**Restaurant food delivery robot: product brief**

**Who and why**
- Restaurants and hotel dining rooms are short of runners. The robot takes dishes from the pass to the table by itself.
- We sell through catering dealers, whose fitters work on site with hand tools.

**What it carries**
- Four trays, 10 kg each, 40 kg in all
- Each takes a 350 × 350 mm serving tray with dishes 140 mm tall
- Guests take dishes from either side; top tray surface at most 1,100 mm high
- A touchscreen for staff, and a menu and advertising picture at least 300 mm tall

**Where it works**
- Aisles of 750 mm, where it must turn round on the spot
- Height at most 1,450 mm, so that staff see over it
- At most 75 kg empty
- Ramps of 10 degrees and sills of 20 mm, fully laden
- Spills and wet cleaning: IP43

**Duty**
- 1.2 m/s
- A ten-hour shift, under way for a third of it
- Recharged within five hours
- A stop button in easy reach; the robot holds on the ramp without power

**Must fit**
- Our charging dock: two level sprung contacts on the centre line, 106 and 130 mm above the floor, 29.8 V and 5 A, with an infrared beacon midway

**Service**
- A fitter changes the battery or a tray on site without opening the body

**Volume and cost**
- 2,000 a year
- Works cost at most €2,800, tooling spread over three years

**How we make things**
- Our trade is sheet metal and final assembly.
- There is no budget for press tools for metal parts, and the line has six fitters.

The designer's answer:

## What the dining room asks

Laden mass is 66 + 40 = 106 kg. Three cases size the machine:

- **Ramp.** 106 × 9.81 × sin 10° = 181 N along the slope. On two 165 mm wheels that is 181 × 0.0825 / 2 = 7.5 N m each, and nearly 8 with rolling drag.
- **Level start at 0.8 m/s².** 106 × 0.8 × 0.0825 / 2 = 3.5 N m a wheel, before drag.
- **A guest leans on the head.** I take 100 N. The head's centre is 0.95 m above the body's deck, so the deck sees 95 N m.

## Turning in the aisle and keeping grip

| Choice | Taken | Rejected, and why |
|---|---|---|
| Drive axle | Under the middle | At the rear castors the head's corners sweep 2 × √(129² + 474²) = 982 mm; the aisle is 750 |
| Tyre load | Rocking arm shared with the front castor | A sprung wheel set to 300 N a pair needs friction 181/300 = 0.6 on the ramp |
| Tray support | Both ends, between column and rear post | Hung from one column, each tray puts 98 N × 0.21 m = 21 N m on it |
| Touchscreen | Leaning on the crest | Upright on top: 1,258 + 194 = 1,452 mm, over the limit |
| Drive | Hub motors | Motor, reducer, belt and wheel bearings add parts and fitting time against the cost aim |

Each arm pivots 100 mm ahead of the axle and 88 mm behind the front castor's stem, so a heavier load presses the tyre harder. I estimate 430 N on both tyres up the ramp and 370 N down it. Friction needed is then 0.42 and 0.49, which means a dry floor.

At the foot of a ramp the front sill wheel lifts the chassis. The tyre must drop about (229 × tan 10° − 9) × 188/417 = 14 mm. The arm's 10 degrees give 16.9 mm. The damper's ends limit the swing.

## Wheels that drive and hold

The bought 6.5 inch hub motor gives 7 N m rated and 18 N m peak, and 139 rpm is 1.2 m/s. The ramp exceeds the rating, so the robot creeps up within the peak. How long the motors stand that heat has to be worked out for the longest ramp, whose length the buyer has yet to give. A spring-applied 12 N m brake on the axle beside each wheel holds against 7.5 N m without power.

The axle's two flats sit in a downward-opening slot in a 12 mm steel arm, and weight keeps the axle home. The arm rocks on a 12 mm shoulder screw in two plastic bushes. An aluminium pedestal holds the screw. One dowel places the pedestal and a second, in a slot, sets its angle and so the wheel's toe.

## A tower open on both sides

Two aluminium uprights, 825 mm long with a section of about 1,500 mm², weigh 3.3 kg each. In steel the pair would add 13 kg and break the 75 kg limit. Two 16 × 35 mm beams on the deck are screwed end-on to the uprights' feet. If the front upright takes the 95 N m alone, each beam sees about 21 MPa at its drilled section.

Trays stand at 205 mm pitch, the top surface at 969 mm. A moulded tray would creep under 10 kg, so each is screwed to a 2.5 mm aluminium carrier. The carrier goes in with 1 mm of play, which a shim fills at the rear.

The lidar looks out through a 24 mm slot between base and body. Two 12 mm posts and two hollow supports cross the slot.

## Pieces, materials and processes

With no press tools, metal is cut from sheet, bar or profile. At 2,000 a year the covers earn moulds. One tray mould serves four trays, and one rail mould serves both sides.

| Family | Material | Process | What it asks |
|---|---|---|---|
| Floor, castor, sill and top plates, deck, arms | S235 steel | Laser, tap | Flat outlines; threads in the plate |
| Head bracket, battery cover, side brackets | S235 steel | Laser, bend | Constant thickness |
| Tray carriers | 5052 aluminium | Laser, bend | Reliefs beside the tabs |
| Uprights, rear supports | 6063 aluminium | Extrude, saw, drill | Screw ports in the section |
| Pedestals, deck beams | 6061 aluminium | Saw, drill | Plain bar |
| Spacers, pillars, front posts | Free-cutting steel | Turn | M6 at both ends |
| Covers, liners, trays, head | PC-ABS | Injection mould | Walls of 2 to 3.5 mm, mostly 3; draft |
| Light lenses | PC | Injection mould | Flange behind the face on front and tray lenses |
| Seals, gaskets, battery pad | Foam | Die cut | Squeezed by about a third |

Motors, castors, dampers, battery, servo drive, computer, sensors and screens are bought.

## Energy and the dock

The dock's 29.8 V, less a diode's drop, is 29.4 V: seven lithium cells in series. A 25.2 V, 18 Ah pack at 90% gives 40.8 W for ten hours. It has seven groups of six 3 Ah cells; 2.5 Ah cells would fill the same case, but make 15 Ah and 34 W, which leaves no reserve. I estimate 21 W standing and 38 W more under way, so a third under way averages 33.7 W. Drive, lights and advertising screen must switch off at rest. Computer, lidar, cameras, range sensors, interface board and touchscreen are rated at 27.7 W together, so which of them can sleep too has to be worked out.

Two brass bars sit at the dock's heights with an infrared receiver between them. Diodes keep the bars dead away from the dock.

## Leads out of sight

The trunk cables cross the lidar slot inside the rear supports, run over the deck and climb the front upright's channel. Motor leads leave through the hollow axles and loop beside the arm pivots. Sprung contacts in the front liner feed each tray's lights, so a tray has no plug.

One stop contact drops brakes, drive and relay without software. The other tells the controller.

## Building and mending it

1. Pedestals, arms, motors, battery cover and servo drive go on the floor plate.
2. Front and rear shelves follow with computer, power board and rear castors, then the top plate with posts and lidar.
3. The base covers close round it.
4. Deck, beams, uprights and pan are joined aside and lowered on.
5. Side rails, floor liner, advertising screen, shells, head and the other liners follow, then trays, and the battery last.

The battery leaves downward through a hatch with four screws, with the robot on a stand. The stand must jack up the 66 kg itself, since one fitter can't lift it. A tray comes off with six. For fuses the rear band comes off, after the rear skirt, the band's two screws under the top plate and the two side screws of the inserts that are taped to it.

## Check against the brief

| Target | Verdict |
|---|---|
| Four trays, 10 kg each | To be tested: the carrier alone sags about 3 mm under a spread load, and more with the dishes at one side |
| 350 mm serving tray | Met: 386 mm between lips, 393 mm between end flanges |
| Dishes 140 mm tall | Met: under the leaning crest the top tray leaves about 180 mm with the serving tray centred, and 152 mm at its front edge if it is pushed right forward. A pitch of 212 mm would lift the top tray by 3 × 7 = 21 mm and leave 131 mm there. Between trays there are about 190 mm |
| Either side; top surface 1,100 mm | Met: open both sides, 969 mm |
| Touchscreen; picture 300 mm | Met: 10.1 inch; 345 mm |
| Turn in 750 mm | Met as drawn: 2 × √(129² + 306²) = 664 mm; the larger stance has still to prove it |
| Height 1,450 mm | Met: 1,291 mm |
| 75 kg | Met as drawn: 66 kg estimated. To be weighed up anew with the larger stance, castor brakes and boxes, which have 9 kg to share |
| 10 degree ramp | Missed on a wet floor: the climb needs friction of 0.42, so the arms must press the tyres harder, to be worked out with the larger stance. To be tested on a dry floor, creeping, above rated torque |
| 20 mm sill | To be tested: from rest the sill wheel needs a push of 1.2 times its load, so it wants a run-up. Its speed has to be worked out against grip and dishes; if they don't allow it, the sill wheel must grow |
| IP43 | Missed from below, where the wheel wells are open; spray from above to be tested. Power board, servo drive, computer and the base's bare sensor boards need closed boxes, whose heat has to be worked out |
| 1.2 m/s | Met on the level: it takes 139 rpm, and 250 W at 7 N m gives 341 |
| Ten hours | To be tested: 33.7 W against 40.8 W leaves 7 W, but only 0.4 W if all that stays on at rest draws its rating. The coils of the castor brakes will draw on that, and with a third of the shift under way they may take 21 W at most, or about 1 W in that worst case |
| Recharge in five hours | Not shown: with the key off 18 Ah / 5 A = 3.6 h, about 4.8 with the taper, but the taper is a guess and has to be worked out from the cells' charging curve. 20 Ah would take 4 h, and the taper would use up the fifth |
| Stop button; hold without power | Button met, 1.28 m up on the crest. Holding missed on a wet ramp and to be tested on a dry one: the brakes give 12 against 7.5 N m, but the tyres need a dry floor |
| Dock | Met: bars at 106 and 130 mm, receiver at 118 |
| Battery and tray service | Tray met: 6 screws. Battery missed: 4 screws and the body stays closed, but one fitter needs the jacking stand. How it gets under the robot, with 28 mm below the skirt, and keeps it from tipping has to be worked out |
| 2,000 a year, €2,800 | Not costed; hub motors, shared moulds and metalwork without press tools serve it, 27 moulds weigh against it. The cost, with tooling spread over 6,000 robots, and the hours that six fitters need have to be worked out before release |

Weak spots I can't accept:

- A steady forward push of about 35 N at the empty robot's head lifts the rear castors, and it nods onto the front sill wheel.
- Braking harder than about 0.25 m/s² down the full ramp, laden, does the same.
- An emergency stop there needs friction of 0.6 or more. On a wet ramp 106 kg slides on, so the castors need spring-applied brakes too: with every wheel held, standing takes only tan 10° = 0.18. Whether 65 mm castors can take such brakes and grip wet tiles has to be tested, and the brakes must be too weak to throw the robot forward on a dry ramp.
- Sideways, a guest's 100 N on the head can tip the empty robot over: 121 N m against at most 66 × 9.81 × 0.178 = 115, and less in truth, since the castors stand only 153 mm out. The stance must grow until that lean can't tip it from any side and ramp braking can't make it nod, which has to be worked out against the 750 mm aisle.

I have yet to put these changes into the model that follows. Stance, tyre load, castor brakes, boxes, the jacking stand, the costing and the fitters' hours hold up its release.

design.py (build123d, millimetres) builds the pieces and their assembly, and ends with product, the parts list, where each made piece names the folder of its shop programs. Its other words: bodies: what moves as one, the first standing still; joins: how the copies of a body hold; joints: a tree, each at 0 in the pose drawn; stops: copies that meet at the end of a range; loops: pins that close a linkage; rolls: how it runs on the floor; springs: their two ends; cables: drawn only; order: each copy with the way it comes from, and how far; show: about six seconds of the product at work; along: threaded on before the wire is fixed; carries: the load of its use; yearly: how many are made in a year; spec: the ratings, loads, sizes and flows of such a product; drives: what moves each axis; tools: tool points with their payload. Part 1 of 4:

FILE: design.py
"""Four-tray restaurant delivery robot. It faces -y; the origin lies on the floor between the drive wheels."""

import math
from functools import cache

from build123d import *


WALL = 3  # moulded covers
GAP = 0.3  # seam between two covers
DRAFT = math.tan(math.radians(1))  # on the upright walls of mouldings
SHUT_OFF = math.tan(math.radians(4))  # on edges where the halves of a mould shut on each other
SIDES = (1, -1)  # left, right
X, Y, Z = Vector(1, 0, 0), Vector(0, 1, 0), Vector(0, 0, 1)
CLEAR = {3: 3.4, 4: 4.5, 5: 5.5, 6: 6.6}  # clearance holes by thread
TAB_HOLE = 5  # for M4 in the far-spread tabs and wells of the covers: it takes up the scatter of their shrinkage
GATE_GAP, GATE_ROOM = 0.7, 7  # a gate's mark stands free in a relief so deep, or in a hole so wide, of the piece beside it
PILOT = {2.9: 2.5, 3.5: 3}  # mouths of the cored holes for tapping screws
WELL_FLOOR = 2.5  # under the head of a sunk screw

# Plan of base and body: four bowed faces and four corners. Every level is this outline, set in.
HALF_WIDTH, FRONT, REAR = 245, -279, 258
SIDE_BOW, END_BOW, CORNER = 1300, 1150, 85

# Base covers
SKIRT_Z, BAND_Z, SHOULDER_Z, TOP_Z = 28, 83, 203, 222
BAND_IN, SHOULDER_IN, TOP_IN = 3.3, 9, 28
BAND_BEVEL, BAND_LAP = 13, 4
DIP_Z, DIP_FRONT, DIP_REAR = 137, -242, -177  # the band dips under the fascia
FASCIA_Y = -192  # seam between fascia and top
NOSE_Y, NOSE_FOOT, NOSE_HALF = -283, 168, 54
SCOOP_Y, SCOOP_Z, SCOOP_SLOPE = -278, 197, 33
EYE_ALONG, EYE_HALF, EYE_HIGH = 19, 41, 10  # depth camera window in the scoop
FISHEYE_Z, FISHEYE_D = 152, 16
FISHEYE_COLLAR_Y = FRONT + SHOULDER_IN + WALL + 1  # a collar closes the fascia round its lens
SONAR_X, SONAR_PITCH, SONAR_Z, SONAR_D, SONAR_Y = 140, 30, 210, 14, -232
SONAR_BORE, SONAR_SLEEVE_Y = SONAR_D + 0.8, -237  # each transducer stands in a sleeve that drains forward
ANTENNA_Z, ANTENNA_LONG, ANTENNA_HIGH, ANTENNA_T = 185, 60, 15, 1  # inside the fascia, clear of the steel frame
LAMP_X, LAMP_Z, LAMP_LONG, LAMP_HIGH = 132, 161, 75, 12
INSERT = [(-141, 162, 2), (3, 162, 4), (27, 151, 4), (150, 151, 40), (213, 164, 2), (213, 180, 2), (-131, 180, 3)]
INLAY_DEEP, INLAY_T = 1.2, 2
GLOW_HALF, GLOW_Z, GLOW_HIGH = 198, 172, 16  # rear light band
CONTACT_ZS, CONTACT_LONG, CONTACT_HIGH, CONTACT_T, CONTACT_SCREW_X = (106, 130), 70, 12, 5, 22  # charging bars
CONTACT_WALL, CONTACT_BUSH_D, CONTACT_FLANGE_D, CONTACT_FLANGE_T = 2, 7, 12, 2.5  # a brass bush carries the clamp through the band
DOCK_EYE_Z, DOCK_EYE_D = sum(CONTACT_ZS) / 2, 6  # between the bars
SIDE_SCREW_Y, SIDE_SCREW_ZS = -30, (64, 171)
KEY_Y, KEY_Z, KEY_D = -125, 56, 19  # key switch in the right side
SKIRT_TABS = {False: [(50, -255), (217, -100)], True: [(50, 234), (220, 88)]}  # by half, front or rear
TOP_WELLS = {False: [(192, -135), (204, -62)], True: [(204, 45), (60, 215)]}
BAND_HOOK, BAND_REST = (104, 221), (204, 80)
TOP_GATE_X, INSERT_GATE_Y = 60, 60  # gates under the top's seam and on an insert's lower edge
KERB_HIGH, KERB_WIDE = 2, 2  # round each hole in the base's top
SEAL_T, SEAL_ROOM, SEAL_HALF, SEAL_D, SEAL_BORE = 10, 7, (196, 10), 94, 63  # foam under the top's seam and round the lidar
FASCIA_BOSS_X, FASCIA_BOSS_Y, FASCIA_BOSS_ZS = 76, -246, (150, 178)
FASCIA_WELL_Y, BRACKET_T = -176, 2  # like the top's other screws, the fascia's two are reached with a key in the lidar slot

# Body: a U seen from the side, flared seen from the front
PAN_Z, BODY_Z, HIP_Z = 246, 263, 296
BODY_IN, PAN_IN = 8, 24
SEAM_Y, SEAM_Z, SEAM_R = 228, 306, 60  # where the light shells meet the dark liners
LINER_Y, FLOOR_Z, FLOOR_R, LINER_BEVEL = 210, 315, 27, 8
RAIL_Y = 150  # seams between shells and side rails
COLUMN_HALF, POST_HALF = 130, 97
CREST_Z, POST_Z, POST_R = 1056, 1133, 52
EDGE_R = 10
RECESS_HALF, RECESS_DEEP, RECESS_Z, RAMP_Z = 101, 8, 388, 357
RECESS_Y = FRONT + BODY_IN + RECESS_DEEP
AD_HALF, AD_Z, AD_HIGH = 97, 679, 345  # viewing area of a 15.6 inch display
PANEL_HALF, PANEL_Z, PANEL_TOP = 96, 394, 648
PERF_PITCH, PERF_COLUMNS, PERF_ROWS, PERF_DS = 7.6, 24, 23, (4.8, 1.6)  # the holes shrink from row to row
PANEL_SCREW_Z = 378
FRONT_WELL_X, FRONT_WELL_ZS, FRONT_WELL_DEEP = 112, (364, 555, 760, 1040), 36
REAR_WELL_X, REAR_WELL_ZS, REAR_WELL_DEEP = 28, (362, 772, 977), 22  # behind the trays' flanges
HIP_RIB_X, HIP_RIB_Z, HIP_FINGER = 218, 284, 8
PAN_WELLS, RAIL_WELLS, LINER_WELLS = (150, 70), (204, 90), (150, 125)  # x, y of each four

# Crest and head lean back
LEAN = 35
KNEE_Z, CREST_SEAM_Z, CREST_TOP_Z, CREST_TIP_Y, BROW_R = 1108, 1232, 1258, -96, 52
SLANT_DEPTH, CREST_PULL = 38, 20  # the cover leaves its mould, and goes on, along a line so far forward of upright
CREST_SCREW_X, CREST_SCREW_Z, CREST_SCREW_UP = 108, 1074, 70
STOP_Y, STOP_D, STOP_PAD_D, STOP_PAD_HIGH = -128, 16, 32, 2  # stop button behind the head
HEAD_Y, HEAD_Z = -259, 1213
HEAD_HALF, HEAD_HIGH, HEAD_CORNER, RIM_DEEP, HEAD_WALL, BEZEL_T = 146, 97, 38, 31, 2.5, 3.5
TOUCH_HALF, TOUCH_HIGH = 111.5, 63  # viewing area of a 10.1 inch display
MIC_PITCH, MIC_V, MIC_PORT = 36, 83, 2.5
FACE_EYE_V, FACE_EYE_D = -80, 13
NECK_HALF, NECK_HIGH = 95, 62
HEAD_SCREWS = [(0, 80)] + [(side * u, v) for u, v in ((108, 76), (129, 0), (108, -76)) for side in SIDES]
NECK_SCREWS = [(side * 78, v) for v in (-28, 36) for side in SIDES]
PORT_V, PORT_D, PORT_PITCH = 4, 25, 29  # the closed head is plugged in from inside the crest
PORT_US = [(k - 1.5) * PORT_PITCH for k in range(4)]
TABLET_SCREWS = [(side * 52, v) for v in (-42, 20) for side in SIDES]
UPPER_EYE_V, UPPER_EYE_SCREW_U = -80, 47.5
NECK_GATE_V, RIM_GATE_V, RIM_GATE_D = -30, 9 - HEAD_HIGH, 3  # sprues of the head's back and rim

# Trays
TRAY_Z, TRAY_PITCH = 342, 205  # the liners have one row of holes for each tray; a tray comes off with its six screws
TRAY_ZS = [TRAY_Z + k * TRAY_PITCH for k in range(4)]
TRAY_HALF, TRAY_CORNER, TRAY_T, TRAY_WALL = 215, 75, 12, 2.5
SHIM_T = 1  # a tray slides in with this play; a shim of 0.5, 1 or 1.5 then fills it at the rear
TRAY_Y, CARRIER_END = -SHIM_T / 2, LINER_Y - SHIM_T / 2
TRAY_END = CARRIER_END - GAP
LIP_TOP, FLANGE_TOP, BEAD_HIGH, BEAD_WIDE = 21, 35, 1.5, 3
LENS_HALF, LENS_HIGH = 104, 14
TRAY_SCREW_XS, TRAY_SCREW_Z = (-60, 0, 60), 21  # sunk in the flanges
CARRIER_T, TAB_HALF, TAB_TOP = 2.5, 68, 28
STUB_D = 3.8  # the stub of the tray's sprue stands in a hole of the carrier, and locates it
GATE_X, GATE_Z = 23, 17  # the front liner's gate, at a hole of the carrier's tab
CARRIER_SCREWS = [(x, y) for x in (-150, 150) for y in (-150, 0, 150)]
CARRIER_HOLE = 3.6  # ISO 273 coarse, for the scatter of the tray's shrinkage
FEED_X, FEED_Z, FEED_D, FEED_FLANGE = -23, 17, 10, (13, 1.2)  # sprung contacts in the front liner feed each tray's lights
FEED_RIB_T, FEED_RIB_GAP = 1.2, 0.5  # a rib of the tray stands behind their pad
LIGHT_LONG, LIGHT_WIDE, LIGHT_X = 170, 12, 203

# Chassis
FLOOR_PLATE_Z, PLATE_T, SHEET_T, SHELF_T = 31, 5, 4, 8
FLOOR_TOP = FLOOR_PLATE_Z + PLATE_T
CASTOR_HIGH = 95
SHELF_TOP = CASTOR_HIGH + SHELF_T
TOP_PLATE_TOP = SHOULDER_Z - WALL
TOP_PLATE_Z = TOP_PLATE_TOP - SHEET_T
TOP_PLATE_FRONT, TOP_PLATE_IN = -218, 21
DECK_TOP, DECK_IN = BODY_Z + SHEET_T, 14
CASTOR_X, CASTOR_YS, CASTOR_D, CASTOR_TRAIL, CASTOR_STEM, STEM_LONG = 153, (-188, 168), 65, 20, 12, 25
SPACER_X, SPACER_Y, PILLAR_XS, PILLAR_FLATS = 72, 35, (94, 112), 16
SILL_YS, SILL_D, SILL_LIFT, SILL_SCREWS = (-229, 158), 60, 9, (24, 14)  # a raised wheel meets a step before each pair of castors
BOARD_SCREWS, CONTROL_HALF, POWER_HALF, BOARD_T, STANDOFF_HIGH = (55, 33), (60, 40), (60, 55), 1.6, 10
POST_X, POST_Y, POST_D = 152, -179, 12
SUPPORT_X, SUPPORT_Y, SUPPORT_HALF, SUPPORT_PORT = 130, 159, (29, 13), 21
LIDAR_Y, LIDAR_D, LIDAR_SCREWS, LIDAR_PLATE_HALF, LIDAR_PLATE_SCREWS = -15, 70, 19, (30, 48), (22, 41)
CONTROLLER_Y = -70
UPRIGHT_Y, UPRIGHT_DEEP, UPRIGHT_HALF, UPRIGHT_TOP = LINER_Y + WALL, 25, 76, 1092
UPRIGHT_FACE = UPRIGHT_Y + UPRIGHT_DEEP
UPRIGHT_PORTS = [(44, 18.5), (44, 6.5)]  # x, and depth from the tray side
LAND_X, LAND_T = TRAY_SCREW_XS[-1], 7.5
BEAM_X, BEAM_WIDE, BEAM_HIGH, BEAM_SCREW_YS, BEAM_SCREW_ZS = 69, 16, 35, (60, 175), (9, 27)  # two beams on the deck join the uprights' feet
TRUNK_X, TRUNK_Z, TRUNK_D, WEB_T = 22, 288, 24, 3.5
BATTERY_HALF, BATTERY_HIGH, BATTERY_SOCKET, COVER_T, COVER_SCREWS = (66, 98), 72, (70, 34), 2, (45, 117)
SOCKET_OUT, PLUG_LONG, PLUG_HALF, PLUG_PLAY = 8, 22, 10, 4  # the battery goes in with its plug on
PLUG_END = BATTERY_HALF[0] + SOCKET_OUT + PLUG_LONG
PAD_HALF, PAD_CORNER, PAD_T, PAD_ROOM = (25, 85), 6, 6, 4  # the foam is squeezed by a third
COVER_TOP = FLOOR_PLATE_Z + BATTERY_HIGH + PAD_ROOM + COVER_T
HATCH_HALF, HATCH_T, HATCH_SCREWS = (77, 118), 3, (64, 109)
DRIVE_SCREWS, CLINCH_D = (36, 70), 5.4
LID_HALF, LID_CORNER, LID_T, LID_SCREWS, LID_OPENING = (80, 60), 6, 2.5, (74, 54), (63, 43)  # over the controller
GASKET_WIDE, GASKET_T, GASKET_ROOM = 6, 3, 2  # the foam is squeezed by a third
CLIP_X, CLIP_YS, CLIP_Z, CLIP_LIFT = 47, (-70, 30), 120, 4.2  # cable clips under the top plate and on the pedestals
SIDE_BRACKET_X, SIDE_BRACKET_HALF, SIDE_BRACKET_SCREW_X = 236.2, 12, 215
AD_SCREW_ZS, SPEAKER_Z, BRACKET_SCREW_ZS = (664, 1039), 470, (1060, 1081)

# Drive units. On each side one rocking arm carries the drive wheel and the front castor, so they share every load.
WHEEL_D, WHEEL_WIDE, WHEEL_X = 165, 45, 178  # 6.5 inch hub motor
AXLE_Z, AXLE_D, AXLE_FLATS, AXLE_THREAD = WHEEL_D / 2, 16, 13, 12
PIVOT, DAMPER_FOOT, DAMPER_HEAD = (-100, 115), (17, 140), (-100, 178)  # y, z; at this height the pivot evens out the tyre's load up and down a ramp
ARM_X, ARM_T, ARM_RANGE = 119, 12, (-10, 9)  # the wheel drops for the foot of a 10 degree ramp, where the front sill wheel lifts the chassis, and rises for a 20 mm step
WHEEL_WELL_FRONT = -90  # the tyre swings forward as it drops
PEDESTAL_X, PEDESTAL_THICK, PEDESTAL_WIDE = 102, 25, 40
PEDESTAL_IN, PEDESTAL_OUT = PEDESTAL_X - PEDESTAL_THICK / 2, PEDESTAL_X + PEDESTAL_THICK / 2
PEDESTAL_SCREWS, DOWELS, DOWEL_D, DOWEL_LONG = [(5, 12), (-5, -12)], [(-6, 13), (6, -13)], 4, 12
PIVOT_D, PIVOT_LONG, PIN_D, DAMPER_PIN, TOP_PIN = 12, 80, 10, 12, 70  # shoulder screws
BUSH_D, BUSH_LONG, BUSH_FLANGE, TUBE_D, SPIGOT_D, END_FLOAT = 14, 12, 1, 25, 22, 0.4
TUBE_X, TUBE_LONG = PEDESTAL_OUT + END_FLOAT / 2 + BUSH_FLANGE, PIVOT_LONG - PEDESTAL_THICK - 2 * BUSH_FLANGE - END_FLOAT
SPIGOT_LONG = ARM_X + ARM_T - TUBE_X
FOOT_HALF, FOOT_EDGE, TENON_HALF = 26, 8, 12  # the plate that carries a front castor
DAMPER_X = ARM_X + ARM_T + DAMPER_PIN / 2
SPRING_WIRE, SPRING_D, SPRING_COILS, SPRING_FREE = 2.5, 28, 8, 92
SEAT_FOOT, SEAT_HEAD = 33, 18  # from each eye of the damper to the spring


# ---------------------------------------------------------------- outlines and outer bodies


def contour(points, place):
    """A closed wire through (u, v) or (u, v, corner radius); place(u, v) sets it in space."""
    corners = []
    for before, here, after in zip(points[-1:] + points[:-1], points, points[1:] + points[:1]):
        at, radius = Vector(here[:2]), here[2] if len(here) > 2 else 0
        if radius <= 0:
            corners.append([at])
            continue
        back, on = (Vector(before[:2]) - at).normalized(), (Vector(after[:2]) - at).normalized()
        half = math.acos(back.dot(on)) / 2
        run = radius / math.tan(half)
        corners.append([at + back * run, at + (back + on).normalized() * (radius / math.sin(half) - radius), at + on * run])
    corners = [[Vector(place(p.X, p.Y)) for p in corner] for corner in corners]
    edges = []
    for corner, following in zip(corners, corners[1:] + corners[:1]):
        if len(corner) == 3:
            edges.append(Edge.make_three_point_arc(*corner))
        if (following[0] - corner[-1]).length > 1e-6:
            edges.append(Edge.make_line(corner[-1], following[0]))
    return Wire(edges)


def inset(points, by):
    """An anticlockwise contour, moved inward."""
    moved = []
    for before, here, after in zip(points[-1:] + points[:-1], points, points[1:] + points[:1]):
        a, b = (Vector(here[:2]) - Vector(before[:2])).normalized(), (Vector(after[:2]) - Vector(here[:2])).normalized()
        shift = Vector(-a.Y - b.Y, a.X + b.X) * (by / (1 + a.dot(b)))
        radius = here[2] - math.copysign(1, a.cross(b).Z) * by if len(here) > 2 and here[2] else 0
        moved.append((here[0] + shift.X, here[1] + shift.Y, radius and max(radius, 0.5)))
    return moved


def both_sides(right):
    """The anticlockwise contour whose right half is given from the bottom up."""
    return right + [(-p[0], *p[1:]) for p in reversed(right)]


def oblong(half_u, half_v, radius, u=0, v=0):
    return [(u + a * half_u, v + b * half_v, radius) for a, b in ((1, -1), (1, 1), (-1, 1), (-1, -1))]


def at_x(x):
    return lambda y, z: (x, y, z)


def at_y(y):
    return lambda x, z: (x, y, z)


def at_z(z):
    return lambda x, y: (x, y, z)


def ruled(*wires):
    return Solid.make_loft(wires, ruled=True)


def across(points, x0=-400, x1=400):
    """A side profile (y, z), extruded along x."""
    return Solid.extrude(Face(contour(points, at_x(x0))), (x1 - x0, 0, 0))


def block(x0, x1, y0, y1, z0, z1):
    return Solid.make_box(abs(x1 - x0), abs(y1 - y0), abs(z1 - z0), Plane((min(x0, x1), min(y0, y1), min(z0, z1))))


def slab(half_u, half_v, radius, z0, z1, u=0, v=0):
    return Solid.extrude(Face(contour(oblong(half_u, half_v, radius, u, v), at_z(z0))), Z * (z1 - z0))


def rod(start, way, diameter, length, taper=0.0):
    """A cylinder from start along way, or a cone whose radius shrinks by taper a millimetre."""
    plane = Plane(start, z_dir=way)
    return Solid.make_cone(diameter / 2, diameter / 2 - taper * length, length, plane) if taper else Solid.make_cylinder(diameter / 2, length, plane)


def bowed(half, near, far, side_bow, end_bow, corner, by, z):
    """Four bowed faces and four corners, set in by so much."""
    side = Vector(half - side_bow, 0)
    arcs = []
    for apex, way in ((near, -1), (far, 1)):
        end = Vector(0, apex - way * end_bow)
        a, b, span = side_bow - corner, end_bow - corner, end - side
        along = (a * a - b * b + span.length**2) / (2 * span.length)
        centre = side + span.normalized() * along + Vector(-span.Y, span.X).normalized() * (way * math.sqrt(a * a - along * along))
        to_side, to_end = (centre - side).normalized(), (centre - end).normalized()
        arcs.append([centre + n * (corner - by) for n in (to_end, (to_end + to_side).normalized(), to_side)[::-way]])
    right = [*arcs[0], Vector(half - by, 0), *arcs[1]]
    ring = [*right, Vector(0, far - by), *(Vector(-p.X, p.Y) for p in reversed(right)), Vector(0, near + by), right[0]]
    return Wire([Edge.make_three_point_arc(*(p + Vector(0, 0, z) for p in ring[k : k + 3])) for k in range(0, 16, 2)])


def plan(by, z):
    return bowed(HALF_WIDTH, FRONT, REAR, SIDE_BOW, END_BOW, CORNER, by, z)


def tub(*levels):
    """The plan through levels (set in by, height)."""
    return ruled(*(plan(*level) for level in levels))


def sag(offset, radius):
    return radius - math.sqrt(radius**2 - offset**2)


def only(shape):
    """The largest solid of a boolean's result."""
    return max(shape.solids(), key=lambda solid: solid.volume)


def ridges(solid):
    """The edges at which a solid's faces meet in an outside corner."""
    beside, found = {}, []
    for face in solid.faces():
        for edge in face.edges():
            beside.setdefault(edge, []).append(face.normal_at(edge @ 0.5))
    for edge, normals in beside.items():
        a, b = normals[0], normals[-1]
        if a.get_angle(b) > 20 and not solid.is_inside(edge @ 0.5 + (a - b).normalized() * 0.1):
            found.append(edge)
    return found


def eased(room, where, wall=WALL):
    """The room inside a moulding, rounded where(point) says, so that its walls meet in a radius of half their thickness"""
    return room.fillet(wall / 2, [edge for edge in ridges(room) if where(edge @ 0.5)])


def dip_profile(by=0.0):
    """Side view of all that lies under the band's upper edge."""
    return inset([(-330, 20), (330, 20), (330, SHOULDER_Z), (DIP_REAR, SHOULDER_Z, 30), (DIP_FRONT, DIP_Z, 22), (-330, DIP_Z)], by)


def wall_x(by, y):
    """How far out the side of the plan lies at y."""
    return HALF_WIDTH - by - sag(y, SIDE_BOW - by)


def wall_y(by, x, rear):
    """Where the front or rear face of the plan lies at x."""
    return REAR - by - sag(x, END_BOW - by) if rear else FRONT + by + sag(x, END_BOW - by)


def half_space(rear, y=0.0):
    """All that lies behind or before a seam at y."""
    return block(-400, 400, y + (GAP if rear else -GAP) / 2, 400 if rear else -400, 0, 1400)  # the base covers part in halves


def mirrored(*points):
    """Each point (x, ...) on the left and on the right."""
    return [(side * p[0], *p[1:]) for p in points for side in SIDES]


def four(x, y, y0=0):
    return mirrored((x, y0 - y), (x, y0 + y))


def skirt_inset(z):
    return (BAND_Z - z) * DRAFT


def band_inset(z):
    return BAND_IN + (z - BAND_Z + BAND_LAP) * DRAFT * 0.6


@cache
def skirt_body(t):
    """The skirt's outside, or with t the room that lies so far inside it."""
    if t:
        return tub(*((skirt_inset(z) + t, z) for z in (SKIRT_Z - 1, BAND_Z + 60)))
    return tub((skirt_inset(SKIRT_Z), SKIRT_Z), (skirt_inset(BAND_Z - 3), BAND_Z - 3), (1.8, BAND_Z))


@cache
def band_body(t):
    """The silver band, bevelled along its upper edge."""
    rise = t / 3
    wall = tub(*((band_inset(z) + t, z) for z in (BAND_Z - BAND_LAP - rise, TOP_Z)))
    solid = only(wall & across(dip_profile(-rise)))
    tops = [face for face in solid.faces() if face.normal_at().Z > 0.3]
    rim = [edge for face in tops for edge in face.edges() if sum(edge in other.edges() for other in tops) == 1]
    top = max(tops, key=lambda face: face.area)
    return solid.chamfer(SHOULDER_IN - band_inset(SHOULDER_Z), BAND_BEVEL + rise, [next(edge for edge in top.edges() if edge in rim)], top)


def shoulder_wall(t):
    return tub(*((SHOULDER_IN + t + (z - SHOULDER_Z) * DRAFT, z) for z in (DIP_Z - 20 - t, TOP_Z + 5)))


def shoulder_slope(t):
    reach = TOP_IN + t * (math.sqrt(2) - 1)
    return tub((reach - 45, DIP_Z - 30 - t), (reach - 45, TOP_Z - t - 45), (reach, TOP_Z - t))


@cache
def shoulder_body(t):
    """The dark top of the base."""
    return only(shoulder_wall(t) & shoulder_slope(t))


SCOOP = Plane((0, SCOOP_Y, SCOOP_Z), x_dir=X, z_dir=Z.rotate(Axis.X, SCOOP_SLOPE))


@cache
def fascia_body(t):
    """The fascia with its nose: a chin that stands out under a sloping scoop."""

    def chin(y, half, flank, z):
        return contour(inset([(-half, y, 24), (half, y, 24), (half + flank, -255), (-half - flank, -255)], t), at_z(z))

    nose = ruled(chin(NOSE_Y + 15, NOSE_HALF - 4, 18, NOSE_FOOT - 4 + t), chin(NOSE_Y + 7, NOSE_HALF, 30, NOSE_FOOT + 0.7 * t), chin(NOSE_Y - 6, NOSE_HALF + 6, 72, TOP_Z - 6))
    scoop = ruled(*(contour(oblong(NOSE_HALF + 0.3 * t + 3.5 * lift, 60, 0, v=20), at_z(lift - t)) for lift in (0, 24)))
    fall = across([(FASCIA_Y + 20, TOP_Z - t + 20 * DRAFT), (FASCIA_Y + 20, TOP_Z + 20), (FASCIA_Y - 120, TOP_Z + 20), (FASCIA_Y - 120, TOP_Z - t - 120 * DRAFT)])
    body = only(((shoulder_wall(t) + nose) & shoulder_slope(t)) - scoop.moved(SCOOP.location) - fall)
    if t:
        return body
    skins = nose.shell(), shoulder_wall(0).shell()
    return body.fillet(WALL / 2, [edge for edge in body.edges() if all(skin.distance_to(edge @ 0.5) < 0.01 for skin in skins)])  # the chin's root


def flare(rear, y, by=0.0):
    """Front view of the column or the rear post at y: upright, then sweeping out to the hip."""
    bow = sag(y, SIDE_BOW - BODY_IN)
    hip, half = HALF_WIDTH - BODY_IN - bow, (POST_HALF if rear else COLUMN_HALF) + sag(SEAM_Y, SIDE_BOW - BODY_IN) - bow
    foot = [(hip + 20, BODY_Z - 30), (hip + 20, HIP_Z - 20)]
    if rear:
        top = POST_Z - (y - SEAM_Y) / 10
        return inset(both_sides(foot + [(hip - 26, HIP_Z + 26, 30), (half, HIP_Z + 62, 95), (half, top, POST_R)]), by)
    return inset(both_sides(foot + [(half, HIP_Z + hip - half, 130), (half, CREST_Z + 30)]), by)


@cache
def tower_body(rear, t):
    """The outside of the front or rear shell, or with t the room inside."""
    way = 1 if rear else -1
    sides = Solid.make_loft([contour(flare(rear, way * y, t), at_y(way * y)) for y in (RAIL_Y - 10, 215, 290)])
    solid = only(sides & tub((BODY_IN + t, BODY_Z - 10 - t), (BODY_IN + t, POST_Z + 40)))
    bows = [face for face in solid.faces() if face.geom_type == GeomType.CYLINDER]
    crease = [edge for face in bows for edge in face.edges() if sum(edge in other.edges() for other in bows) == 1]
    crease = [edge for edge in crease if HIP_Z - 5 < edge.center().Z and (rear or edge.center().Z < CREST_Z)]
    return solid.fillet(EDGE_R - t, crease)


def u_profile(y, z, radius, top=1400):
    """Side view of the room between column and rear post."""
    return [(-y, z, radius), (y, z, radius), (y, top), (-y, top)]


@cache
def recess_body(t):
    """The long recess in the column's front, which runs out in a ramp."""
    deep = contour(inset(both_sides([(RECESS_HALF - 2, RECESS_Z, 14), (RECESS_HALF - 2, CREST_Z + 50)]), -t / 2), at_y(RECESS_Y + t))
    mouth = contour(inset(both_sides([(RECESS_HALF + 3, RAMP_Z - 7, 28), (RECESS_HALF + 3, CREST_Z + 50)]), -t / 2), at_y(RECESS_Y + t - 10))
    return ruled(deep, mouth)


@cache
def liner_body(rear, t):
    """A dark liner: a flat face with bevelled edges that return to the seam."""
    way = 1 if rear else -1
    steps = ((0, SEAM_Y + 2 + t), (0.6, LINER_Y + 6 + 0.4 * t), (LINER_BEVEL - 0.6 * t, LINER_Y + t))
    return ruled(*(contour(flare(rear, way * SEAM_Y, by + t), at_y(way * y)) for by, y in steps))


def half_width_at(rear, y, z):
    """How far the flare stands out at that place."""
    side = contour(flare(rear, y), at_y(y))
    return Face(side).intersect(Edge.make_line((0, y, z), (400, y, z))).edges()[0].length


@cache
def floor_body(t):
    """The dark floor of the U with its two corners."""
    stations = []
    for k in range(13):
        turn = math.radians(7.5 * k)
        inner = Vector(LINER_Y - FLOOR_R * (1 - math.sin(turn)), FLOOR_Z + FLOOR_R * (1 - math.cos(turn)))
        out = Vector(math.sin(turn), -math.cos(turn))
        to_centre = Vector(SEAM_Y - SEAM_R, SEAM_Z + SEAM_R) - inner
        depth = to_centre.dot(out) + math.sqrt(to_centre.dot(out) ** 2 - to_centre.length**2 + SEAM_R**2)
        stations.append((inner, out, depth, k / 12))

    def section(inner, out, depth, share, way):
        seam = inner + out * depth
        half = half_width_at(way > 0, way * seam.X, seam.Y) if seam.X > RAIL_Y else wall_x(BODY_IN, seam.X) - SEAM_Z + HIP_Z
        lean = (1 - share) * 0.8 + share * 0.05
        knee = half - lean * (depth - 4)
        shape = inset(both_sides([(half + lean * (4 + 2 * t), -depth - 4 - 2 * t), (knee, -4), (knee - LINER_BEVEL, 0)]), t)
        return contour(shape, lambda x, v: (x, way * (inner.X - out.X * v), inner.Y - out.Y * v))

    inner, out, depth, _ = stations[0]
    middle = Solid.make_loft([section(Vector(y, FLOOR_Z), out, FLOOR_Z - SEAM_Z, 0, way) for y, way in ((inner.X, -1), (0, 1), (inner.X, 1))])
    corners = [Solid.make_loft([section(*station, way) for station in ((inner, out, FLOOR_Z - SEAM_Z, 0), *stations[1:])]) for way in (-1, 1)]
    return only(middle.fuse(*corners))


LEAN_UP = Vector(0, math.sin(math.radians(LEAN)), math.cos(math.radians(LEAN)))
LEAN_OUT = Vector(0, -LEAN_UP.Z, LEAN_UP.Y)


def crest_line(y, depth, top, radii, start, end):
    """Side view of a line that rises at y, leans back at that depth outside the seam, and levels off at top."""
    on = Vector(0, -SEAM_Y, KNEE_Z) + LEAN_OUT * depth
    knee, brow = on + LEAN_UP * ((y - on.Y) / LEAN_UP.Y), on + LEAN_UP * ((top - on.Z) / LEAN_UP.Z)
    return [(y, start), (y, knee.Z, radii[0]), (brow.Y, top, radii[1]), (end, top)]


def along_crest(line, shape):
    """A section (x, y) swept along a crest line."""
    closed = contour(line + [(line[-1][0], line[0][1])], at_x(0))
    path = Wire([edge for edge in closed.edges() if edge.center().Z > line[0][1] + 0.1 and edge.center().Y < line[-1][0] - 0.1])
    return Solid.sweep(Face(contour(shape, at_z(line[0][1]))), path)


def under_crest(by=0.0):
    """Side view of all that lies behind and under the crest's seam."""
    line = crest_line(-SEAM_Y, 0, CREST_SEAM_Z, (45, 40), CREST_Z - 80, 100)
    return inset((line + [(100, CREST_Z - 80)])[::-1], by)


def crest_tip(t, y=CREST_TIP_Y):
    """All beyond the sloping end of the crest."""
    return across(inset([(y + 40, CREST_SEAM_Z - 80), (200, CREST_SEAM_Z - 80), (200, CREST_SEAM_Z + 80), (y - 40, CREST_SEAM_Z + 80)], -t))


@cache
def crest_body(t):
    face = FRONT + BODY_IN
    line = crest_line(face, SLANT_DEPTH, CREST_TOP_Z, (75, BROW_R), CREST_Z - 10 - t, CREST_TIP_Y + 20)
    side = lambda y: COLUMN_HALF + (y + SEAM_Y) * SEAM_Y / SIDE_BOW * 1.2
    edge, rail = face + sag(COLUMN_HALF - 5, END_BOW), face + sag(RECESS_HALF - 10, END_BOW) - 0.3
    shape = inset([(-side(edge), edge, EDGE_R), (10 - RECESS_HALF, rail), (RECESS_HALF - 10, rail), (side(edge), edge, EDGE_R), (side(face + 46), face + 46 + t), (-side(face + 46), face + 46 + t)], t)
    floor = RECESS_Y + t
    groove = [(-RECESS_HALF - 3 - t / 2, floor - 10), (RECESS_HALF + 3 + t / 2, floor - 10), (RECESS_HALF - 2 + t / 2, floor), (2 - RECESS_HALF - t / 2, floor)]
    recess = along_crest([(face, line[0][1] - 5), *line[1:]], groove)
    return only(along_crest(line, shape) - recess - crest_tip(t))


@cache
def crest_liner_body(t):
    line = crest_line(-SEAM_Y, 0, CREST_SEAM_Z, (45, 40), CREST_Z - 10 - t, CREST_TIP_Y + 20)
    shape = inset(both_sides([(COLUMN_HALF, -SEAM_Y - 2 - 2 * t), (COLUMN_HALF - 0.5, -LINER_Y - 6), (COLUMN_HALF - LINER_BEVEL, -LINER_Y)]), t)
    tip = across(inset([(CREST_TIP_Y - 20, CREST_SEAM_Z - 60), (200, CREST_SEAM_Z - 60), (200, CREST_SEAM_Z + 60), (CREST_TIP_Y + 20, CREST_SEAM_Z + 60)], -t))
    return only(along_crest(line, shape) - tip)


KNEE = Plane((0, -SEAM_Y, KNEE_Z), x_dir=X, z_dir=LEAN_OUT)  # the leaning part of the seam
HEAD = Plane((0, HEAD_Y, HEAD_Z), x_dir=X, z_dir=LEAN_OUT)  # the head's face
NECK_DEEP = KNEE.to_local_coords(HEAD.origin).Z - SLANT_DEPTH + RECESS_DEEP


def head_line(by, z):
    return bowed(HEAD_HALF, -HEAD_HIGH, HEAD_HIGH, 900, 1500, HEAD_CORNER, by, z)


def neck_body(t):
    """The hump on the head's back."""
    return ruled(*(contour(inset(oblong(NECK_HALF, NECK_HIGH, 14), t - (z + NECK_DEEP) * 0.07), at_z(z)) for z in (t - NECK_DEEP, t - RIM_DEEP - 1)))


def tray_edge(by, z):
    return contour(inset(oblong(TRAY_HALF, TRAY_END, TRAY_CORNER), by), at_z(z))


def tray_outline(t):
    return ruled(*(tray_edge(t + z * DRAFT, z) for z in (-t, FLANGE_TOP + 5)))


def tray_forms(t):
    """A slab, a lip on each side and a flange at each end, t under the tray's skin and reaching past its outline."""
    lip = inset(both_sides([(150, -TRAY_WALL), (150, TRAY_T - 1), (122, TRAY_T + 0.5, 60), (78, LIP_TOP, 120)]), t)
    flange = inset(both_sides([(170, -TRAY_WALL), (170, TRAY_T - 6), (62, FLANGE_TOP, 90)]), t)
    well = ruled(*(contour(oblong(TRAY_HALF - 22 + t + lift * 0.8, CARRIER_END - 13 + t + lift * 0.17, 0), at_z(TRAY_T - t + lift)) for lift in (-TRAY_T if t else -0.02, 28)))
    if not t:  # lips and flanges rise from the tray's top in a cove
        well = eased(well, lambda at: at.Z < TRAY_T + 1, TRAY_WALL)
    raised = [across(lip, way * 170, way * 230) for way in (1, -1)]
    raised += [Solid.extrude(Face(contour(flange, at_y(way * 180))), (0, way * 40, 0)) for way in (1, -1)]
    return [block(-230, 230, -230, 230, -10, TRAY_T - t)] + [only(part - well) for part in raised]


@cache
def tray_body(t):
    """A tray's outside, or with t all that lies so far inside it."""
    plate, *raised = tray_forms(t)
    if not t:  # a bead runs round the edge
        raised.append(block(-229, 229, -229, 229, TRAY_T - 1, TRAY_T + BEAD_HIGH) - ruled(*(tray_edge(BEAD_WIDE + BEAD_HIGH - lift, TRAY_T + lift) for lift in (-2, BEAD_HIGH + 1))))
    return only((plate.fuse(*raised) & tray_outline(t)).clean())


def tray_room():
    """The room under a tray."""
    plate, *raised = [eased(only(form & tray_outline(TRAY_WALL)), lambda at: at.Z > TRAY_T / 2, TRAY_WALL) for form in tray_forms(TRAY_WALL)]
    return only(plate.fuse(*raised).clean())


# ---------------------------------------------------------------- moulded features


def boss(tip, way, length, screw=3.5):
    """A boss for a tapping screw, from its tip along way to the wall."""
    return rod(tip, way, 2 * screw, length, -DRAFT)


def pilot(tip, way, length, screw=3.5):
    return rod(tip, way, PILOT[screw], length, 0.6 * DRAFT)


def well(foot, way, length, bore=9):
    """The outside of a well for a sunk screw, from its foot along way to the wall."""
    return rod(foot, way, bore + 3.6, length, -DRAFT)


def well_room(foot, way, length, bore=9, hole=TAB_HOLE):
    """The room in that well, and the hole in its floor."""
    return rod(Vector(foot) + way * WELL_FLOOR, way, bore, length, -DRAFT) + rod(Vector(foot) - way * WALL * 2, way, hole, WELL_FLOOR + WALL * 3)


def tab(x, y, z):
    """A flat tab from a screw at (x, y) out to the nearest wall."""
    way = Vector(math.copysign(1, x), 0) if abs(x) > 150 else Vector(0, math.copysign(1, y))
    return Solid.extrude(Face(contour([(-9, -11, 6), (60, -11), (60, 11), (-9, 11, 6)], lambda u, v: Vector(x, y, z) + way * u + Z.cross(way) * v)), Z * WALL)


def slot_y(x, z, long, high, y0, y1):
    """A slot with round ends, running through along y."""
    return Solid.extrude(Face(contour(oblong(long / 2, high / 2, high / 2 - 0.01, x, z), at_y(y0))), Y * (y1 - y0))


# ---------------------------------------------------------------- base covers

KEY_WAY = Vector(-math.sqrt(1 - (KEY_Y / SIDE_BOW) ** 2), KEY_Y / SIDE_BOW, -DRAFT).normalized()
KEY_AT = Vector(-wall_x(skirt_inset(KEY_Z), KEY_Y), KEY_Y, KEY_Z)


def side_ribs(root, tip, deep):
    """Two ribs on each side, which bear on the side bracket beside its screw."""
    places = mirrored(*((SIDE_BRACKET_X + deep / 2, SIDE_SCREW_Y + way * 6) for way in SIDES))
    return [ruled(*(contour(oblong(deep / 2, half, 0, x, y), at_z(z)) for half, z in ((1.2, root), (0.8, tip)))) for x, y in places]


def make_skirt(rear, drilled=True):
    with BuildPart() as skirt:
        add(skirt_body(0))
        add(skirt_body(WALL), mode=Mode.SUBTRACT)
        add([tab(x, y, SKIRT_Z) & skirt_body(1) for x, y in mirrored(*SKIRT_TABS[rear])])
        add([rod((x, y, 0), Z, TAB_HOLE, BAND_Z) for x, y in mirrored(*SKIRT_TABS[rear])], mode=Mode.SUBTRACT)
        if not rear:
            add(side_ribs(SKIRT_Z, SIDE_SCREW_ZS[0] + 8, 6))
        if drilled and not rear:
            add([rod((side * 230, SIDE_SCREW_Y, SIDE_SCREW_ZS[0]), X * side, CLEAR[4], 30) for side in SIDES], mode=Mode.SUBTRACT)
            add(rod(KEY_AT - KEY_WAY * 10, KEY_WAY, KEY_D + 0.5, 20), mode=Mode.SUBTRACT)
        add(half_space(rear), mode=Mode.INTERSECT)
    return skirt.part


def insert_outline(side, by=0.0):
    return across(inset(INSERT, by), side * 180, side * 330)


def glow_outline(by=0.0):
    return Solid.extrude(Face(contour(oblong(GLOW_HALF - by, GLOW_HIGH / 2 - by, 2, v=GLOW_Z), at_y(200))), Y * 130)


def inlay_floor(t):
    return tub(*((band_inset(z) + t, z) for z in (DIP_Z, SHOULDER_Z)))


def inlay_gate_reliefs():
    """Under the lower edges of the inserts and the rear lens, which overhang them"""
    half, low, glow = GATE_ROOM / 2, INSERT[2][1], GLOW_Z - GLOW_HIGH / 2
    sides = [block(side * 180, side * 330, INSERT_GATE_Y - half, INSERT_GATE_Y + half, low - GATE_GAP, low) for side in SIDES]
    return sides + [block(-half, half, 200, 330, glow - GATE_GAP, glow)]


def contact_seat(z):
    """The inside of the rear band, where a contact's bushes bear."""
    return wall_y(band_inset(z + CONTACT_FLANGE_D / 2) + WALL, CONTACT_SCREW_X + CONTACT_FLANGE_D / 2, True)


HOOK_HALF = 11
HOOK_WEB_Y = wall_y(TOP_PLATE_IN, BAND_HOOK[0] - HOOK_HALF, True) + GAP


def band_hook(x):
    """A cranked tab: it bears on the top plate's edge when the dock pushes, and is screwed under it."""
    tip, web, low = BAND_HOOK[1] - 9, HOOK_WEB_Y, TOP_PLATE_Z - WALL
    crank = [(tip, low), (web + WALL, low), (web + WALL + 0.2, TOP_PLATE_TOP), (REAR, TOP_PLATE_TOP), (REAR, SHOULDER_Z), (web + 0.2, SHOULDER_Z), (web, TOP_PLATE_Z), (tip, TOP_PLATE_Z)]
    return across(crank, x - HOOK_HALF, x + HOOK_HALF)


def make_band(rear):
    bolts = mirrored(BAND_HOOK) if rear else mirrored(*TOP_WELLS[False])
    tabs = [band_hook(x) for x, _ in bolts] + [tab(x, y, TOP_PLATE_TOP) for x, y in mirrored(BAND_REST)] if rear else [tab(x, y, TOP_PLATE_TOP) for x, y in bolts]
    with BuildPart() as band:
        add(band_body(0))
        add(band_body(WALL), mode=Mode.SUBTRACT)
        add([part & band_body(1.5) for part in tabs])
        add([rod((x, y, TOP_PLATE_Z - 2 * WALL), Z, CLEAR[4] if rear else TAB_HOLE, 20) for x, y in bolts], mode=Mode.SUBTRACT)
        add([insert_outline(side, -0.2) - inlay_floor(INLAY_DEEP) for side in SIDES], mode=Mode.SUBTRACT)
        if rear:
            add(glow_outline(-0.2) - inlay_floor(INLAY_DEEP), mode=Mode.SUBTRACT)
            add([relief - inlay_floor(INLAY_DEEP) for relief in inlay_gate_reliefs()], mode=Mode.SUBTRACT)
            add([slot_y(x, GLOW_Z, 84, 8, 230, 270) for x in (-95, 0, 95)], mode=Mode.SUBTRACT)
            for z in CONTACT_ZS:
                add(slot_y(0, z, CONTACT_LONG + 0.6, CONTACT_HIGH + 0.6, contact_seat(z) + CONTACT_WALL, 270), mode=Mode.SUBTRACT)
                add([rod((side * CONTACT_SCREW_X, 240, z), Y, CONTACT_BUSH_D + 0.4, 30) for side in SIDES], mode=Mode.SUBTRACT)
            add(rod((0, 240, DOCK_EYE_Z), Y, DOCK_EYE_D + 0.3, 30), mode=Mode.SUBTRACT)
        else:
            add(side_ribs(SIDE_SCREW_ZS[1] + 24, SIDE_SCREW_ZS[1] - 8, 2))
            add([rod((side * 230, SIDE_SCREW_Y, SIDE_SCREW_ZS[1]), X * side, CLEAR[4], 30) for side in SIDES], mode=Mode.SUBTRACT)
        add(half_space(rear), mode=Mode.INTERSECT)
    return band.part


def make_side_insert(side):
    with BuildPart() as insert:
        add(inlay_floor(INLAY_DEEP - INLAY_T))
        add(inlay_floor(INLAY_DEEP), mode=Mode.SUBTRACT)
        add(insert_outline(side), mode=Mode.INTERSECT)
        add(rod((side * 230, SIDE_SCREW_Y, SIDE_SCREW_ZS[1]), X * side, CLEAR[4], 30), mode=Mode.SUBTRACT)
    return insert.part


def make_rear_lens():
    with BuildPart() as lens:
        add(inlay_floor(INLAY_DEEP - INLAY_T))
        add(inlay_floor(INLAY_DEEP), mode=Mode.SUBTRACT)
        add(glow_outline(), mode=Mode.INTERSECT)
    return lens.part


def support_outline(side, z, by=0.0):
    return contour(inset(oblong(*SUPPORT_HALF, 3, side * SUPPORT_X, SUPPORT_Y), by), at_z(z))


def slot_passages(z):
    """Holes for what crosses the lidar slot: two posts and two supports."""
    posts = [rod((side * POST_X, POST_Y, z - 8), Z, POST_D + 1, 16) for side in SIDES]
    return posts + [Solid.extrude(Face(support_outline(side, z - 8, -0.5)), Z * 16) for side in SIDES]


FASCIA_BOLTS = mirrored((FASCIA_BOSS_X, FASCIA_WELL_Y))


def top_wells(rear):
    """The rear ones stand on the top plate, the front ones on the band's tabs and on the fascia's brackets."""
    if rear:
        return [(x, y, TOP_PLATE_TOP) for x, y in mirrored(*TOP_WELLS[True])]
    return [(x, y, SHOULDER_Z) for x, y in mirrored(*TOP_WELLS[False])] + [(x, y, TOP_PLATE_TOP + BRACKET_T) for x, y in FASCIA_BOLTS]


SEAL_Z, LIDAR_HOLE = TOP_PLATE_TOP + SEAL_ROOM, LIDAR_D + 3


def kerb(radius):
    """It stands round a hole of that radius."""
    return turned((radius, TOP_Z - 1), (radius + KERB_WIDE + 1, TOP_Z - 1), (radius + KERB_WIDE, TOP_Z + KERB_HIGH), (radius + 0.2, TOP_Z + KERB_HIGH), (radius, TOP_Z))


def support_kerb(side):
    outside = ruled(support_outline(side, TOP_Z - 1, -1.5 - KERB_WIDE), support_outline(side, TOP_Z + KERB_HIGH, -0.5 - KERB_WIDE))
    return outside - ruled(support_outline(side, TOP_Z - 2, -0.3), support_outline(side, TOP_Z + 2 * KERB_HIGH, -0.9))


def seal_lips():
    """They hang from both edges of the top's seam and round the lidar, and press into the foam."""
    under, lean, radius, half = TOP_Z - WALL, (TOP_Z - WALL - SEAL_Z) * DRAFT, LIDAR_HOLE / 2, SEAL_HALF[0] - 2
    collar = turned((radius + lean, SEAL_Z), (radius + 2 - lean, SEAL_Z), (radius + 2, under, 1), (radius + 4, under), (radius + 4, under + 1), (radius, under + 1), (radius, under)).moved(Pos(0, LIDAR_Y))
    lips = across(both_sides([(2 - lean, SEAL_Z), (2, under, 1), (4, under), (4, under + 1)]), -half, half) - rod((0, LIDAR_Y, SHOULDER_Z), Z, LIDAR_HOLE + 2, 30)
    return (collar + lips) - across(both_sides([(GAP / 2 + lean, SEAL_Z - 1), (GAP / 2, under)]))


def seam_relief(x):
    """A groove under the top's skin, facing the gate of the other half"""
    groove = oblong(GATE_ROOM, GATE_GAP - GAP / 2, 0, x)
    return ruled(*(contour(inset(groove, (z - TOP_Z) * DRAFT), at_z(z)) for z in (SEAL_Z - 1, TOP_Z - 1)))


def make_base_top(rear):
    wells = top_wells(rear)
    with BuildPart() as top:
        add(shoulder_body(0))
        add([eased(shoulder_body(WALL), lambda at: at.Z > DIP_Z), across(dip_profile(-GAP))], mode=Mode.SUBTRACT)
        add([well(foot, Z, TOP_Z - foot[2] - 1) for foot in wells])
        add([well_room(foot, Z, 24) for foot in wells], mode=Mode.SUBTRACT)
        add([seal_lips(), kerb(LIDAR_HOLE / 2).moved(Pos(0, LIDAR_Y))] + [support_kerb(side) for side in SIDES] + [kerb(POST_D / 2 + 0.5).moved(Pos(x, y)) for x, y in mirrored((POST_X, POST_Y))])
        add(slot_passages(TOP_Z) + [rod((0, LIDAR_Y, SHOULDER_Z), Z, LIDAR_HOLE, 30), seam_relief(-TOP_GATE_X if rear else TOP_GATE_X)], mode=Mode.SUBTRACT)
        add(half_space(rear), mode=Mode.INTERSECT)
        add(half_space(True, FASCIA_Y), mode=Mode.INTERSECT)
    return top.part


def seal_outline():
    with BuildSketch() as outline:
        RectangleRounded(2 * SEAL_HALF[0], 2 * SEAL_HALF[1], 4)
        with Locations((0, LIDAR_Y)):
            Circle(SEAL_D / 2)
    return outline.sketch


def make_top_seal():
    """Its ring is stretched over the lidar, and its arms lead what enters the seam out to the sides."""
    with BuildPart() as seal:
        extrude(seal_outline(), SEAL_T)
        with Locations((0, LIDAR_Y)):
            Hole(SEAL_BORE / 2)
    return seal.part


def eye_window(by=0.0):
    return Solid.extrude(Face(contour(inset(oblong(EYE_HALF, EYE_HIGH, 4, v=EYE_ALONG), by), at_z(-WALL - 1))), Z * (WALL + 2)).moved(SCOOP.location)


EYE_EAR, FISHEYE_EAR = (52, -260, 184), (15, -254, FISHEYE_Z)  # screws of the two cameras
SONARS = [(side * (SONAR_X + way * SONAR_PITCH / 2), SONAR_Z) for side in SIDES for way in SIDES]
EYE_CASE, EYE_FRONT = (45, 12.5, 5), (EYE_HALF - 0.5, EYE_HIGH - 0.5, 4)  # half sizes and corner of the depth camera's case and raised front

def make_fascia():
    tips = [(tip, 3.5) for tip in mirrored(*((FASCIA_BOSS_X, FASCIA_BOSS_Y, z) for z in FASCIA_BOSS_ZS))]
    tips += [(tip, 2.9) for tip in mirrored(EYE_EAR, FISHEYE_EAR, (SONAR_X, SONAR_Y, SONAR_Z - 2))]
    with BuildPart() as fascia:
        add(fascia_body(0))
        add([eased(fascia_body(WALL), lambda at: at.Z > DIP_Z), across(dip_profile(-GAP))], mode=Mode.SUBTRACT)
        add(half_space(False, FASCIA_Y), mode=Mode.INTERSECT)
        add([boss(tip, -Y, 50, screw) & fascia_body(1.5) for tip, screw in tips])
        add([well((x, SONAR_SLEEVE_Y, z), -Y, 50, SONAR_BORE) & fascia_body(1.5) for x, z in SONARS])
        add(well((0, FISHEYE_COLLAR_Y, FISHEYE_Z), -Y, WALL, FISHEYE_D + 1))
        add([pilot(tip, -Y, 50, screw) & fascia_body(WALL - 0.3) for tip, screw in tips], mode=Mode.SUBTRACT)
        add(eye_window(), mode=Mode.SUBTRACT)
        add(slab(*(size + GAP for size in EYE_CASE), -WALL - GASKET_ROOM, -WALL, v=EYE_ALONG).moved(SCOOP.location), mode=Mode.SUBTRACT)  # the gasket's flat seat
        add([rod((x, SONAR_Y, z), -Y, SONAR_BORE, 50, -DRAFT) for x, z in SONARS], mode=Mode.SUBTRACT)
        add([slot_y(side * LAMP_X, LAMP_Z, LAMP_LONG + 0.4, LAMP_HIGH + 0.4, -290, -240) for side in SIDES], mode=Mode.SUBTRACT)
        add(rod((0, FISHEYE_COLLAR_Y, FISHEYE_Z), -Y, FISHEYE_D - 1, 8, -0.6), mode=Mode.SUBTRACT)
    return fascia.part


def make_camera_gasket():
    """It keeps what drips from the body into the scoop out of the base; the camera's two screws hold it squeezed"""
    with BuildPart() as gasket:
        with BuildSketch():
            add(flat(oblong(*EYE_CASE)))
            add(flat(oblong(*EYE_FRONT)), mode=Mode.SUBTRACT)
        extrude(amount=GASKET_T)
    return gasket.part


def make_front_lens(side):
    """A bar that stands in its slot, on a flange behind the fascia."""
    with BuildPart() as lens:
        add(slot_y(side * LAMP_X, LAMP_Z, LAMP_LONG, LAMP_HIGH, -290, -240) & shoulder_wall(0))
        add(slot_y(side * LAMP_X, LAMP_Z, LAMP_LONG + 5, LAMP_HIGH + 5, -290, -240) & shoulder_wall(WALL))
        add(shoulder_wall(WALL + 1.3), mode=Mode.SUBTRACT)
    return lens.part


# ---------------------------------------------------------------- body covers


def make_pan():
    wells = [(x, y, BODY_Z) for x, y in four(*PAN_WELLS)]
    with BuildPart() as pan:
        add(pan_body(0))
        add(eased(pan_body(WALL), lambda at: at.Z < BODY_Z), mode=Mode.SUBTRACT)
        add([well(foot, -Z, BODY_Z - PAN_Z - 1) for foot in wells])
        add([well_room(foot, -Z, 20) for foot in wells] + slot_passages(PAN_Z), mode=Mode.SUBTRACT)
    return pan.part


def pan_body(t):
    slope, top = (PAN_IN - BODY_IN) / (BODY_Z - PAN_Z), BODY_Z - GAP + t
    return tub(*((PAN_IN + t * math.hypot(1, slope) - (z - PAN_Z) * slope, z) for z in (PAN_Z + t, top)))


def rail_body(t):
    knee = HIP_Z - t * (math.sqrt(2) - 1)
    return tub((BODY_IN + t - 0.4, BODY_Z - t), (BODY_IN + t, knee), (BODY_IN + t + SEAM_Z + t - knee, SEAM_Z + t))


def make_side_rail():
    """The left one; the right is the same, turned."""
    wells = [(RAIL_WELLS[0], way * RAIL_WELLS[1], DECK_TOP) for way in SIDES]
    with BuildPart() as rail:
        add(rail_body(0))
        add(eased(rail_body(WALL), lambda at: BODY_Z < at.Z < SEAM_Z), mode=Mode.SUBTRACT)
        add([tab(x, y, SEAM_Z - WALL) & rail_body(1.5) for x, y, _ in wells])
        add([well(foot, Z, SEAM_Z - DECK_TOP - 1) for foot in wells])
        add([well_room(foot, Z, 40) for foot in wells], mode=Mode.SUBTRACT)
        add(block(0, 300, GAP - RAIL_Y, RAIL_Y - GAP, 0, 400), mode=Mode.INTERSECT)
    return rail.part


def seam_room(by=0.0):
    """All that lies on the liners' side of the seam."""
    return across(inset(u_profile(SEAM_Y, SEAM_Z, SEAM_R), by))


@cache
def front_body(t):
    return only(tower_body(False, t) - recess_body(t))


FRONT_WELLS = mirrored(*((FRONT_WELL_X, -LINER_Y - FRONT_WELL_DEEP, z) for z in FRONT_WELL_ZS))
REAR_WELLS = mirrored(*((REAR_WELL_X, LINER_Y + REAR_WELL_DEEP, z) for z in REAR_WELL_ZS))


def panel_outline(by, y):
    return contour(inset(both_sides([(PANEL_HALF, PANEL_Z, 10), (PANEL_HALF, PANEL_TOP, 2)]), by), at_y(y))


def hip_ribs(rear):
    """Two in each hip: the lower bears on the deck's edge, and the upper reaches behind the side rail's wall."""
    way, deep, outer = 1 if rear else -1, 70, HALF_WIDTH

    def wedge(side, z):
        return ruled(*(contour(oblong(outer - HIP_RIB_X + run * DRAFT, 0.6 + run * DRAFT * 0.55, 0, side * outer, z), at_y(way * (RAIL_Y - HIP_FINGER + run))) for run in (0, deep)))

    inside = wall_x(BODY_IN + WALL + 0.1, RAIL_Y)
    within = tub((BODY_IN + WALL / 2, BODY_Z), (BODY_IN + WALL / 2, HIP_Z)) & block(-outer, outer, way * RAIL_Y, way * 300, BODY_Z, HIP_Z)
    deck = tub((DECK_IN - 0.2, PAN_Z), (DECK_IN - 0.2, HIP_Z))
    finger = block(-inside, inside, way * (RAIL_Y - HIP_FINGER), way * RAIL_Y, BODY_Z, HIP_Z)
    return [rib for side in SIDES for rib in ((wedge(side, BODY_Z + SHEET_T / 2) & within) - deck, wedge(side, HIP_RIB_Z) & (within + finger))]


def make_front_shell():
    with BuildPart() as shell:
        add(front_body(0))
        add([front_body(WALL), seam_room()], mode=Mode.SUBTRACT)
        add(block(-300, 300, -300, -RAIL_Y, BODY_Z, CREST_Z), mode=Mode.INTERSECT)
        add([boss(tip, -Y, 30) & front_body(1.5) for tip in FRONT_WELLS] + hip_ribs(False))
        add([pilot(tip, -Y, 15.5) for tip in FRONT_WELLS], mode=Mode.SUBTRACT)
        add(block(-AD_HALF - GAP, AD_HALF + GAP, RECESS_Y - 1, RECESS_Y + 10, AD_Z - GAP, AD_Z + AD_HIGH + GAP), mode=Mode.SUBTRACT)
        add(Solid.extrude(Face(panel_outline(-GAP, RECESS_Y - 1)), Y * 10), mode=Mode.SUBTRACT)
    return shell.part


def make_rear_shell():
    with BuildPart() as shell:
        add(tower_body(True, 0))
        add([tower_body(True, WALL), seam_room()], mode=Mode.SUBTRACT)
        add(block(-300, 300, RAIL_Y, 300, BODY_Z, 1300), mode=Mode.INTERSECT)
        add([boss(tip, Y, 30) & tower_body(True, 1.5) for tip in REAR_WELLS] + hip_ribs(True))
        add([pilot(tip, Y, 14.5) for tip in REAR_WELLS], mode=Mode.SUBTRACT)
    return shell.part


def panel_plate():
    """The perforated panel before its holes: a face in the column's window, on a flange behind it."""
    back = RECESS_Y + WALL
    wells = mirrored((LAND_X, -UPRIGHT_FACE, PANEL_SCREW_Z))
    with BuildPart() as panel:
        add(Solid.extrude(Face(panel_outline(0, RECESS_Y + 1)), Y * (WALL - 1)))
        add(Solid.extrude(Face(panel_outline(-3, back)), Y * 2))
        add(Solid.extrude(Face(panel_outline(2.5, back + 0.5)), Y * 2), mode=Mode.SUBTRACT)
        for x, _, z in wells:
            add(Solid.extrude(Face(contour(oblong(9, 12, 4, x, z + 3), at_y(back))), Y * 2))
        add([well(foot, -Y, -back - UPRIGHT_FACE - 1) for foot in wells])
        add([well_room(foot, -Y, 30, hole=CLEAR[4]) for foot in wells], mode=Mode.SUBTRACT)
        add([rod((x, back, PANEL_TOP - 8), Y, 3.2, -back - UPRIGHT_FACE, DRAFT) for x, _, _ in wells])  # two pins bear on the upright
    return panel.part


def make_front_panel():
    with BuildPart() as panel:
        add(panel_plate())
        with BuildSketch(Plane.XZ.offset(-RECESS_Y)):
            for row in range(PERF_ROWS):
                with Locations((0, PANEL_Z + 8 + row * PERF_PITCH)), GridLocations(PERF_PITCH, 0, PERF_COLUMNS - 2 * (row == 0), 1):
                    Circle(round(PERF_DS[0] + (PERF_DS[1] - PERF_DS[0]) * row / (PERF_ROWS - 1), 1) / 2)
        extrude(amount=-WALL - 1, mode=Mode.SUBTRACT)
    return panel.part


def make_liner(rear):
    way, wells, deep = (1, REAR_WELLS, REAR_WELL_DEEP) if rear else (-1, FRONT_WELLS, FRONT_WELL_DEEP)
    with BuildPart() as liner:
        add(liner_body(rear, 0))
        add(eased(liner_body(rear, WALL), lambda at: abs(at.Y) < LINER_Y + LINER_BEVEL and HIP_Z < at.Z and (rear or at.Z < CREST_Z)), mode=Mode.SUBTRACT)
        add(seam_room(GAP), mode=Mode.INTERSECT)
        add(block(-300, 300, -300, 300, FLOOR_Z + FLOOR_R + GAP, 1300 if rear else CREST_Z), mode=Mode.INTERSECT)
        add([well(foot, Y * -way, deep - 1, 8) for foot in wells])
        add([well_room(foot, Y * -way, deep, 8, 4) for foot in wells], mode=Mode.SUBTRACT)
        for z in TRAY_ZS:
            add([rod((x, way * 200, z + TRAY_SCREW_Z), Y * way, CLEAR[5] + 1.5, 20) for x in TRAY_SCREW_XS], mode=Mode.SUBTRACT)
            if not rear:
                feed = Vector(FEED_X, -LINER_Y, z + FEED_Z)
                add([rod(feed, -Y, FEED_D + 0.2, WALL + 1), rod(feed, -Y, FEED_FLANGE[0] + 0.2, FEED_FLANGE[1])], mode=Mode.SUBTRACT)
    return liner.part
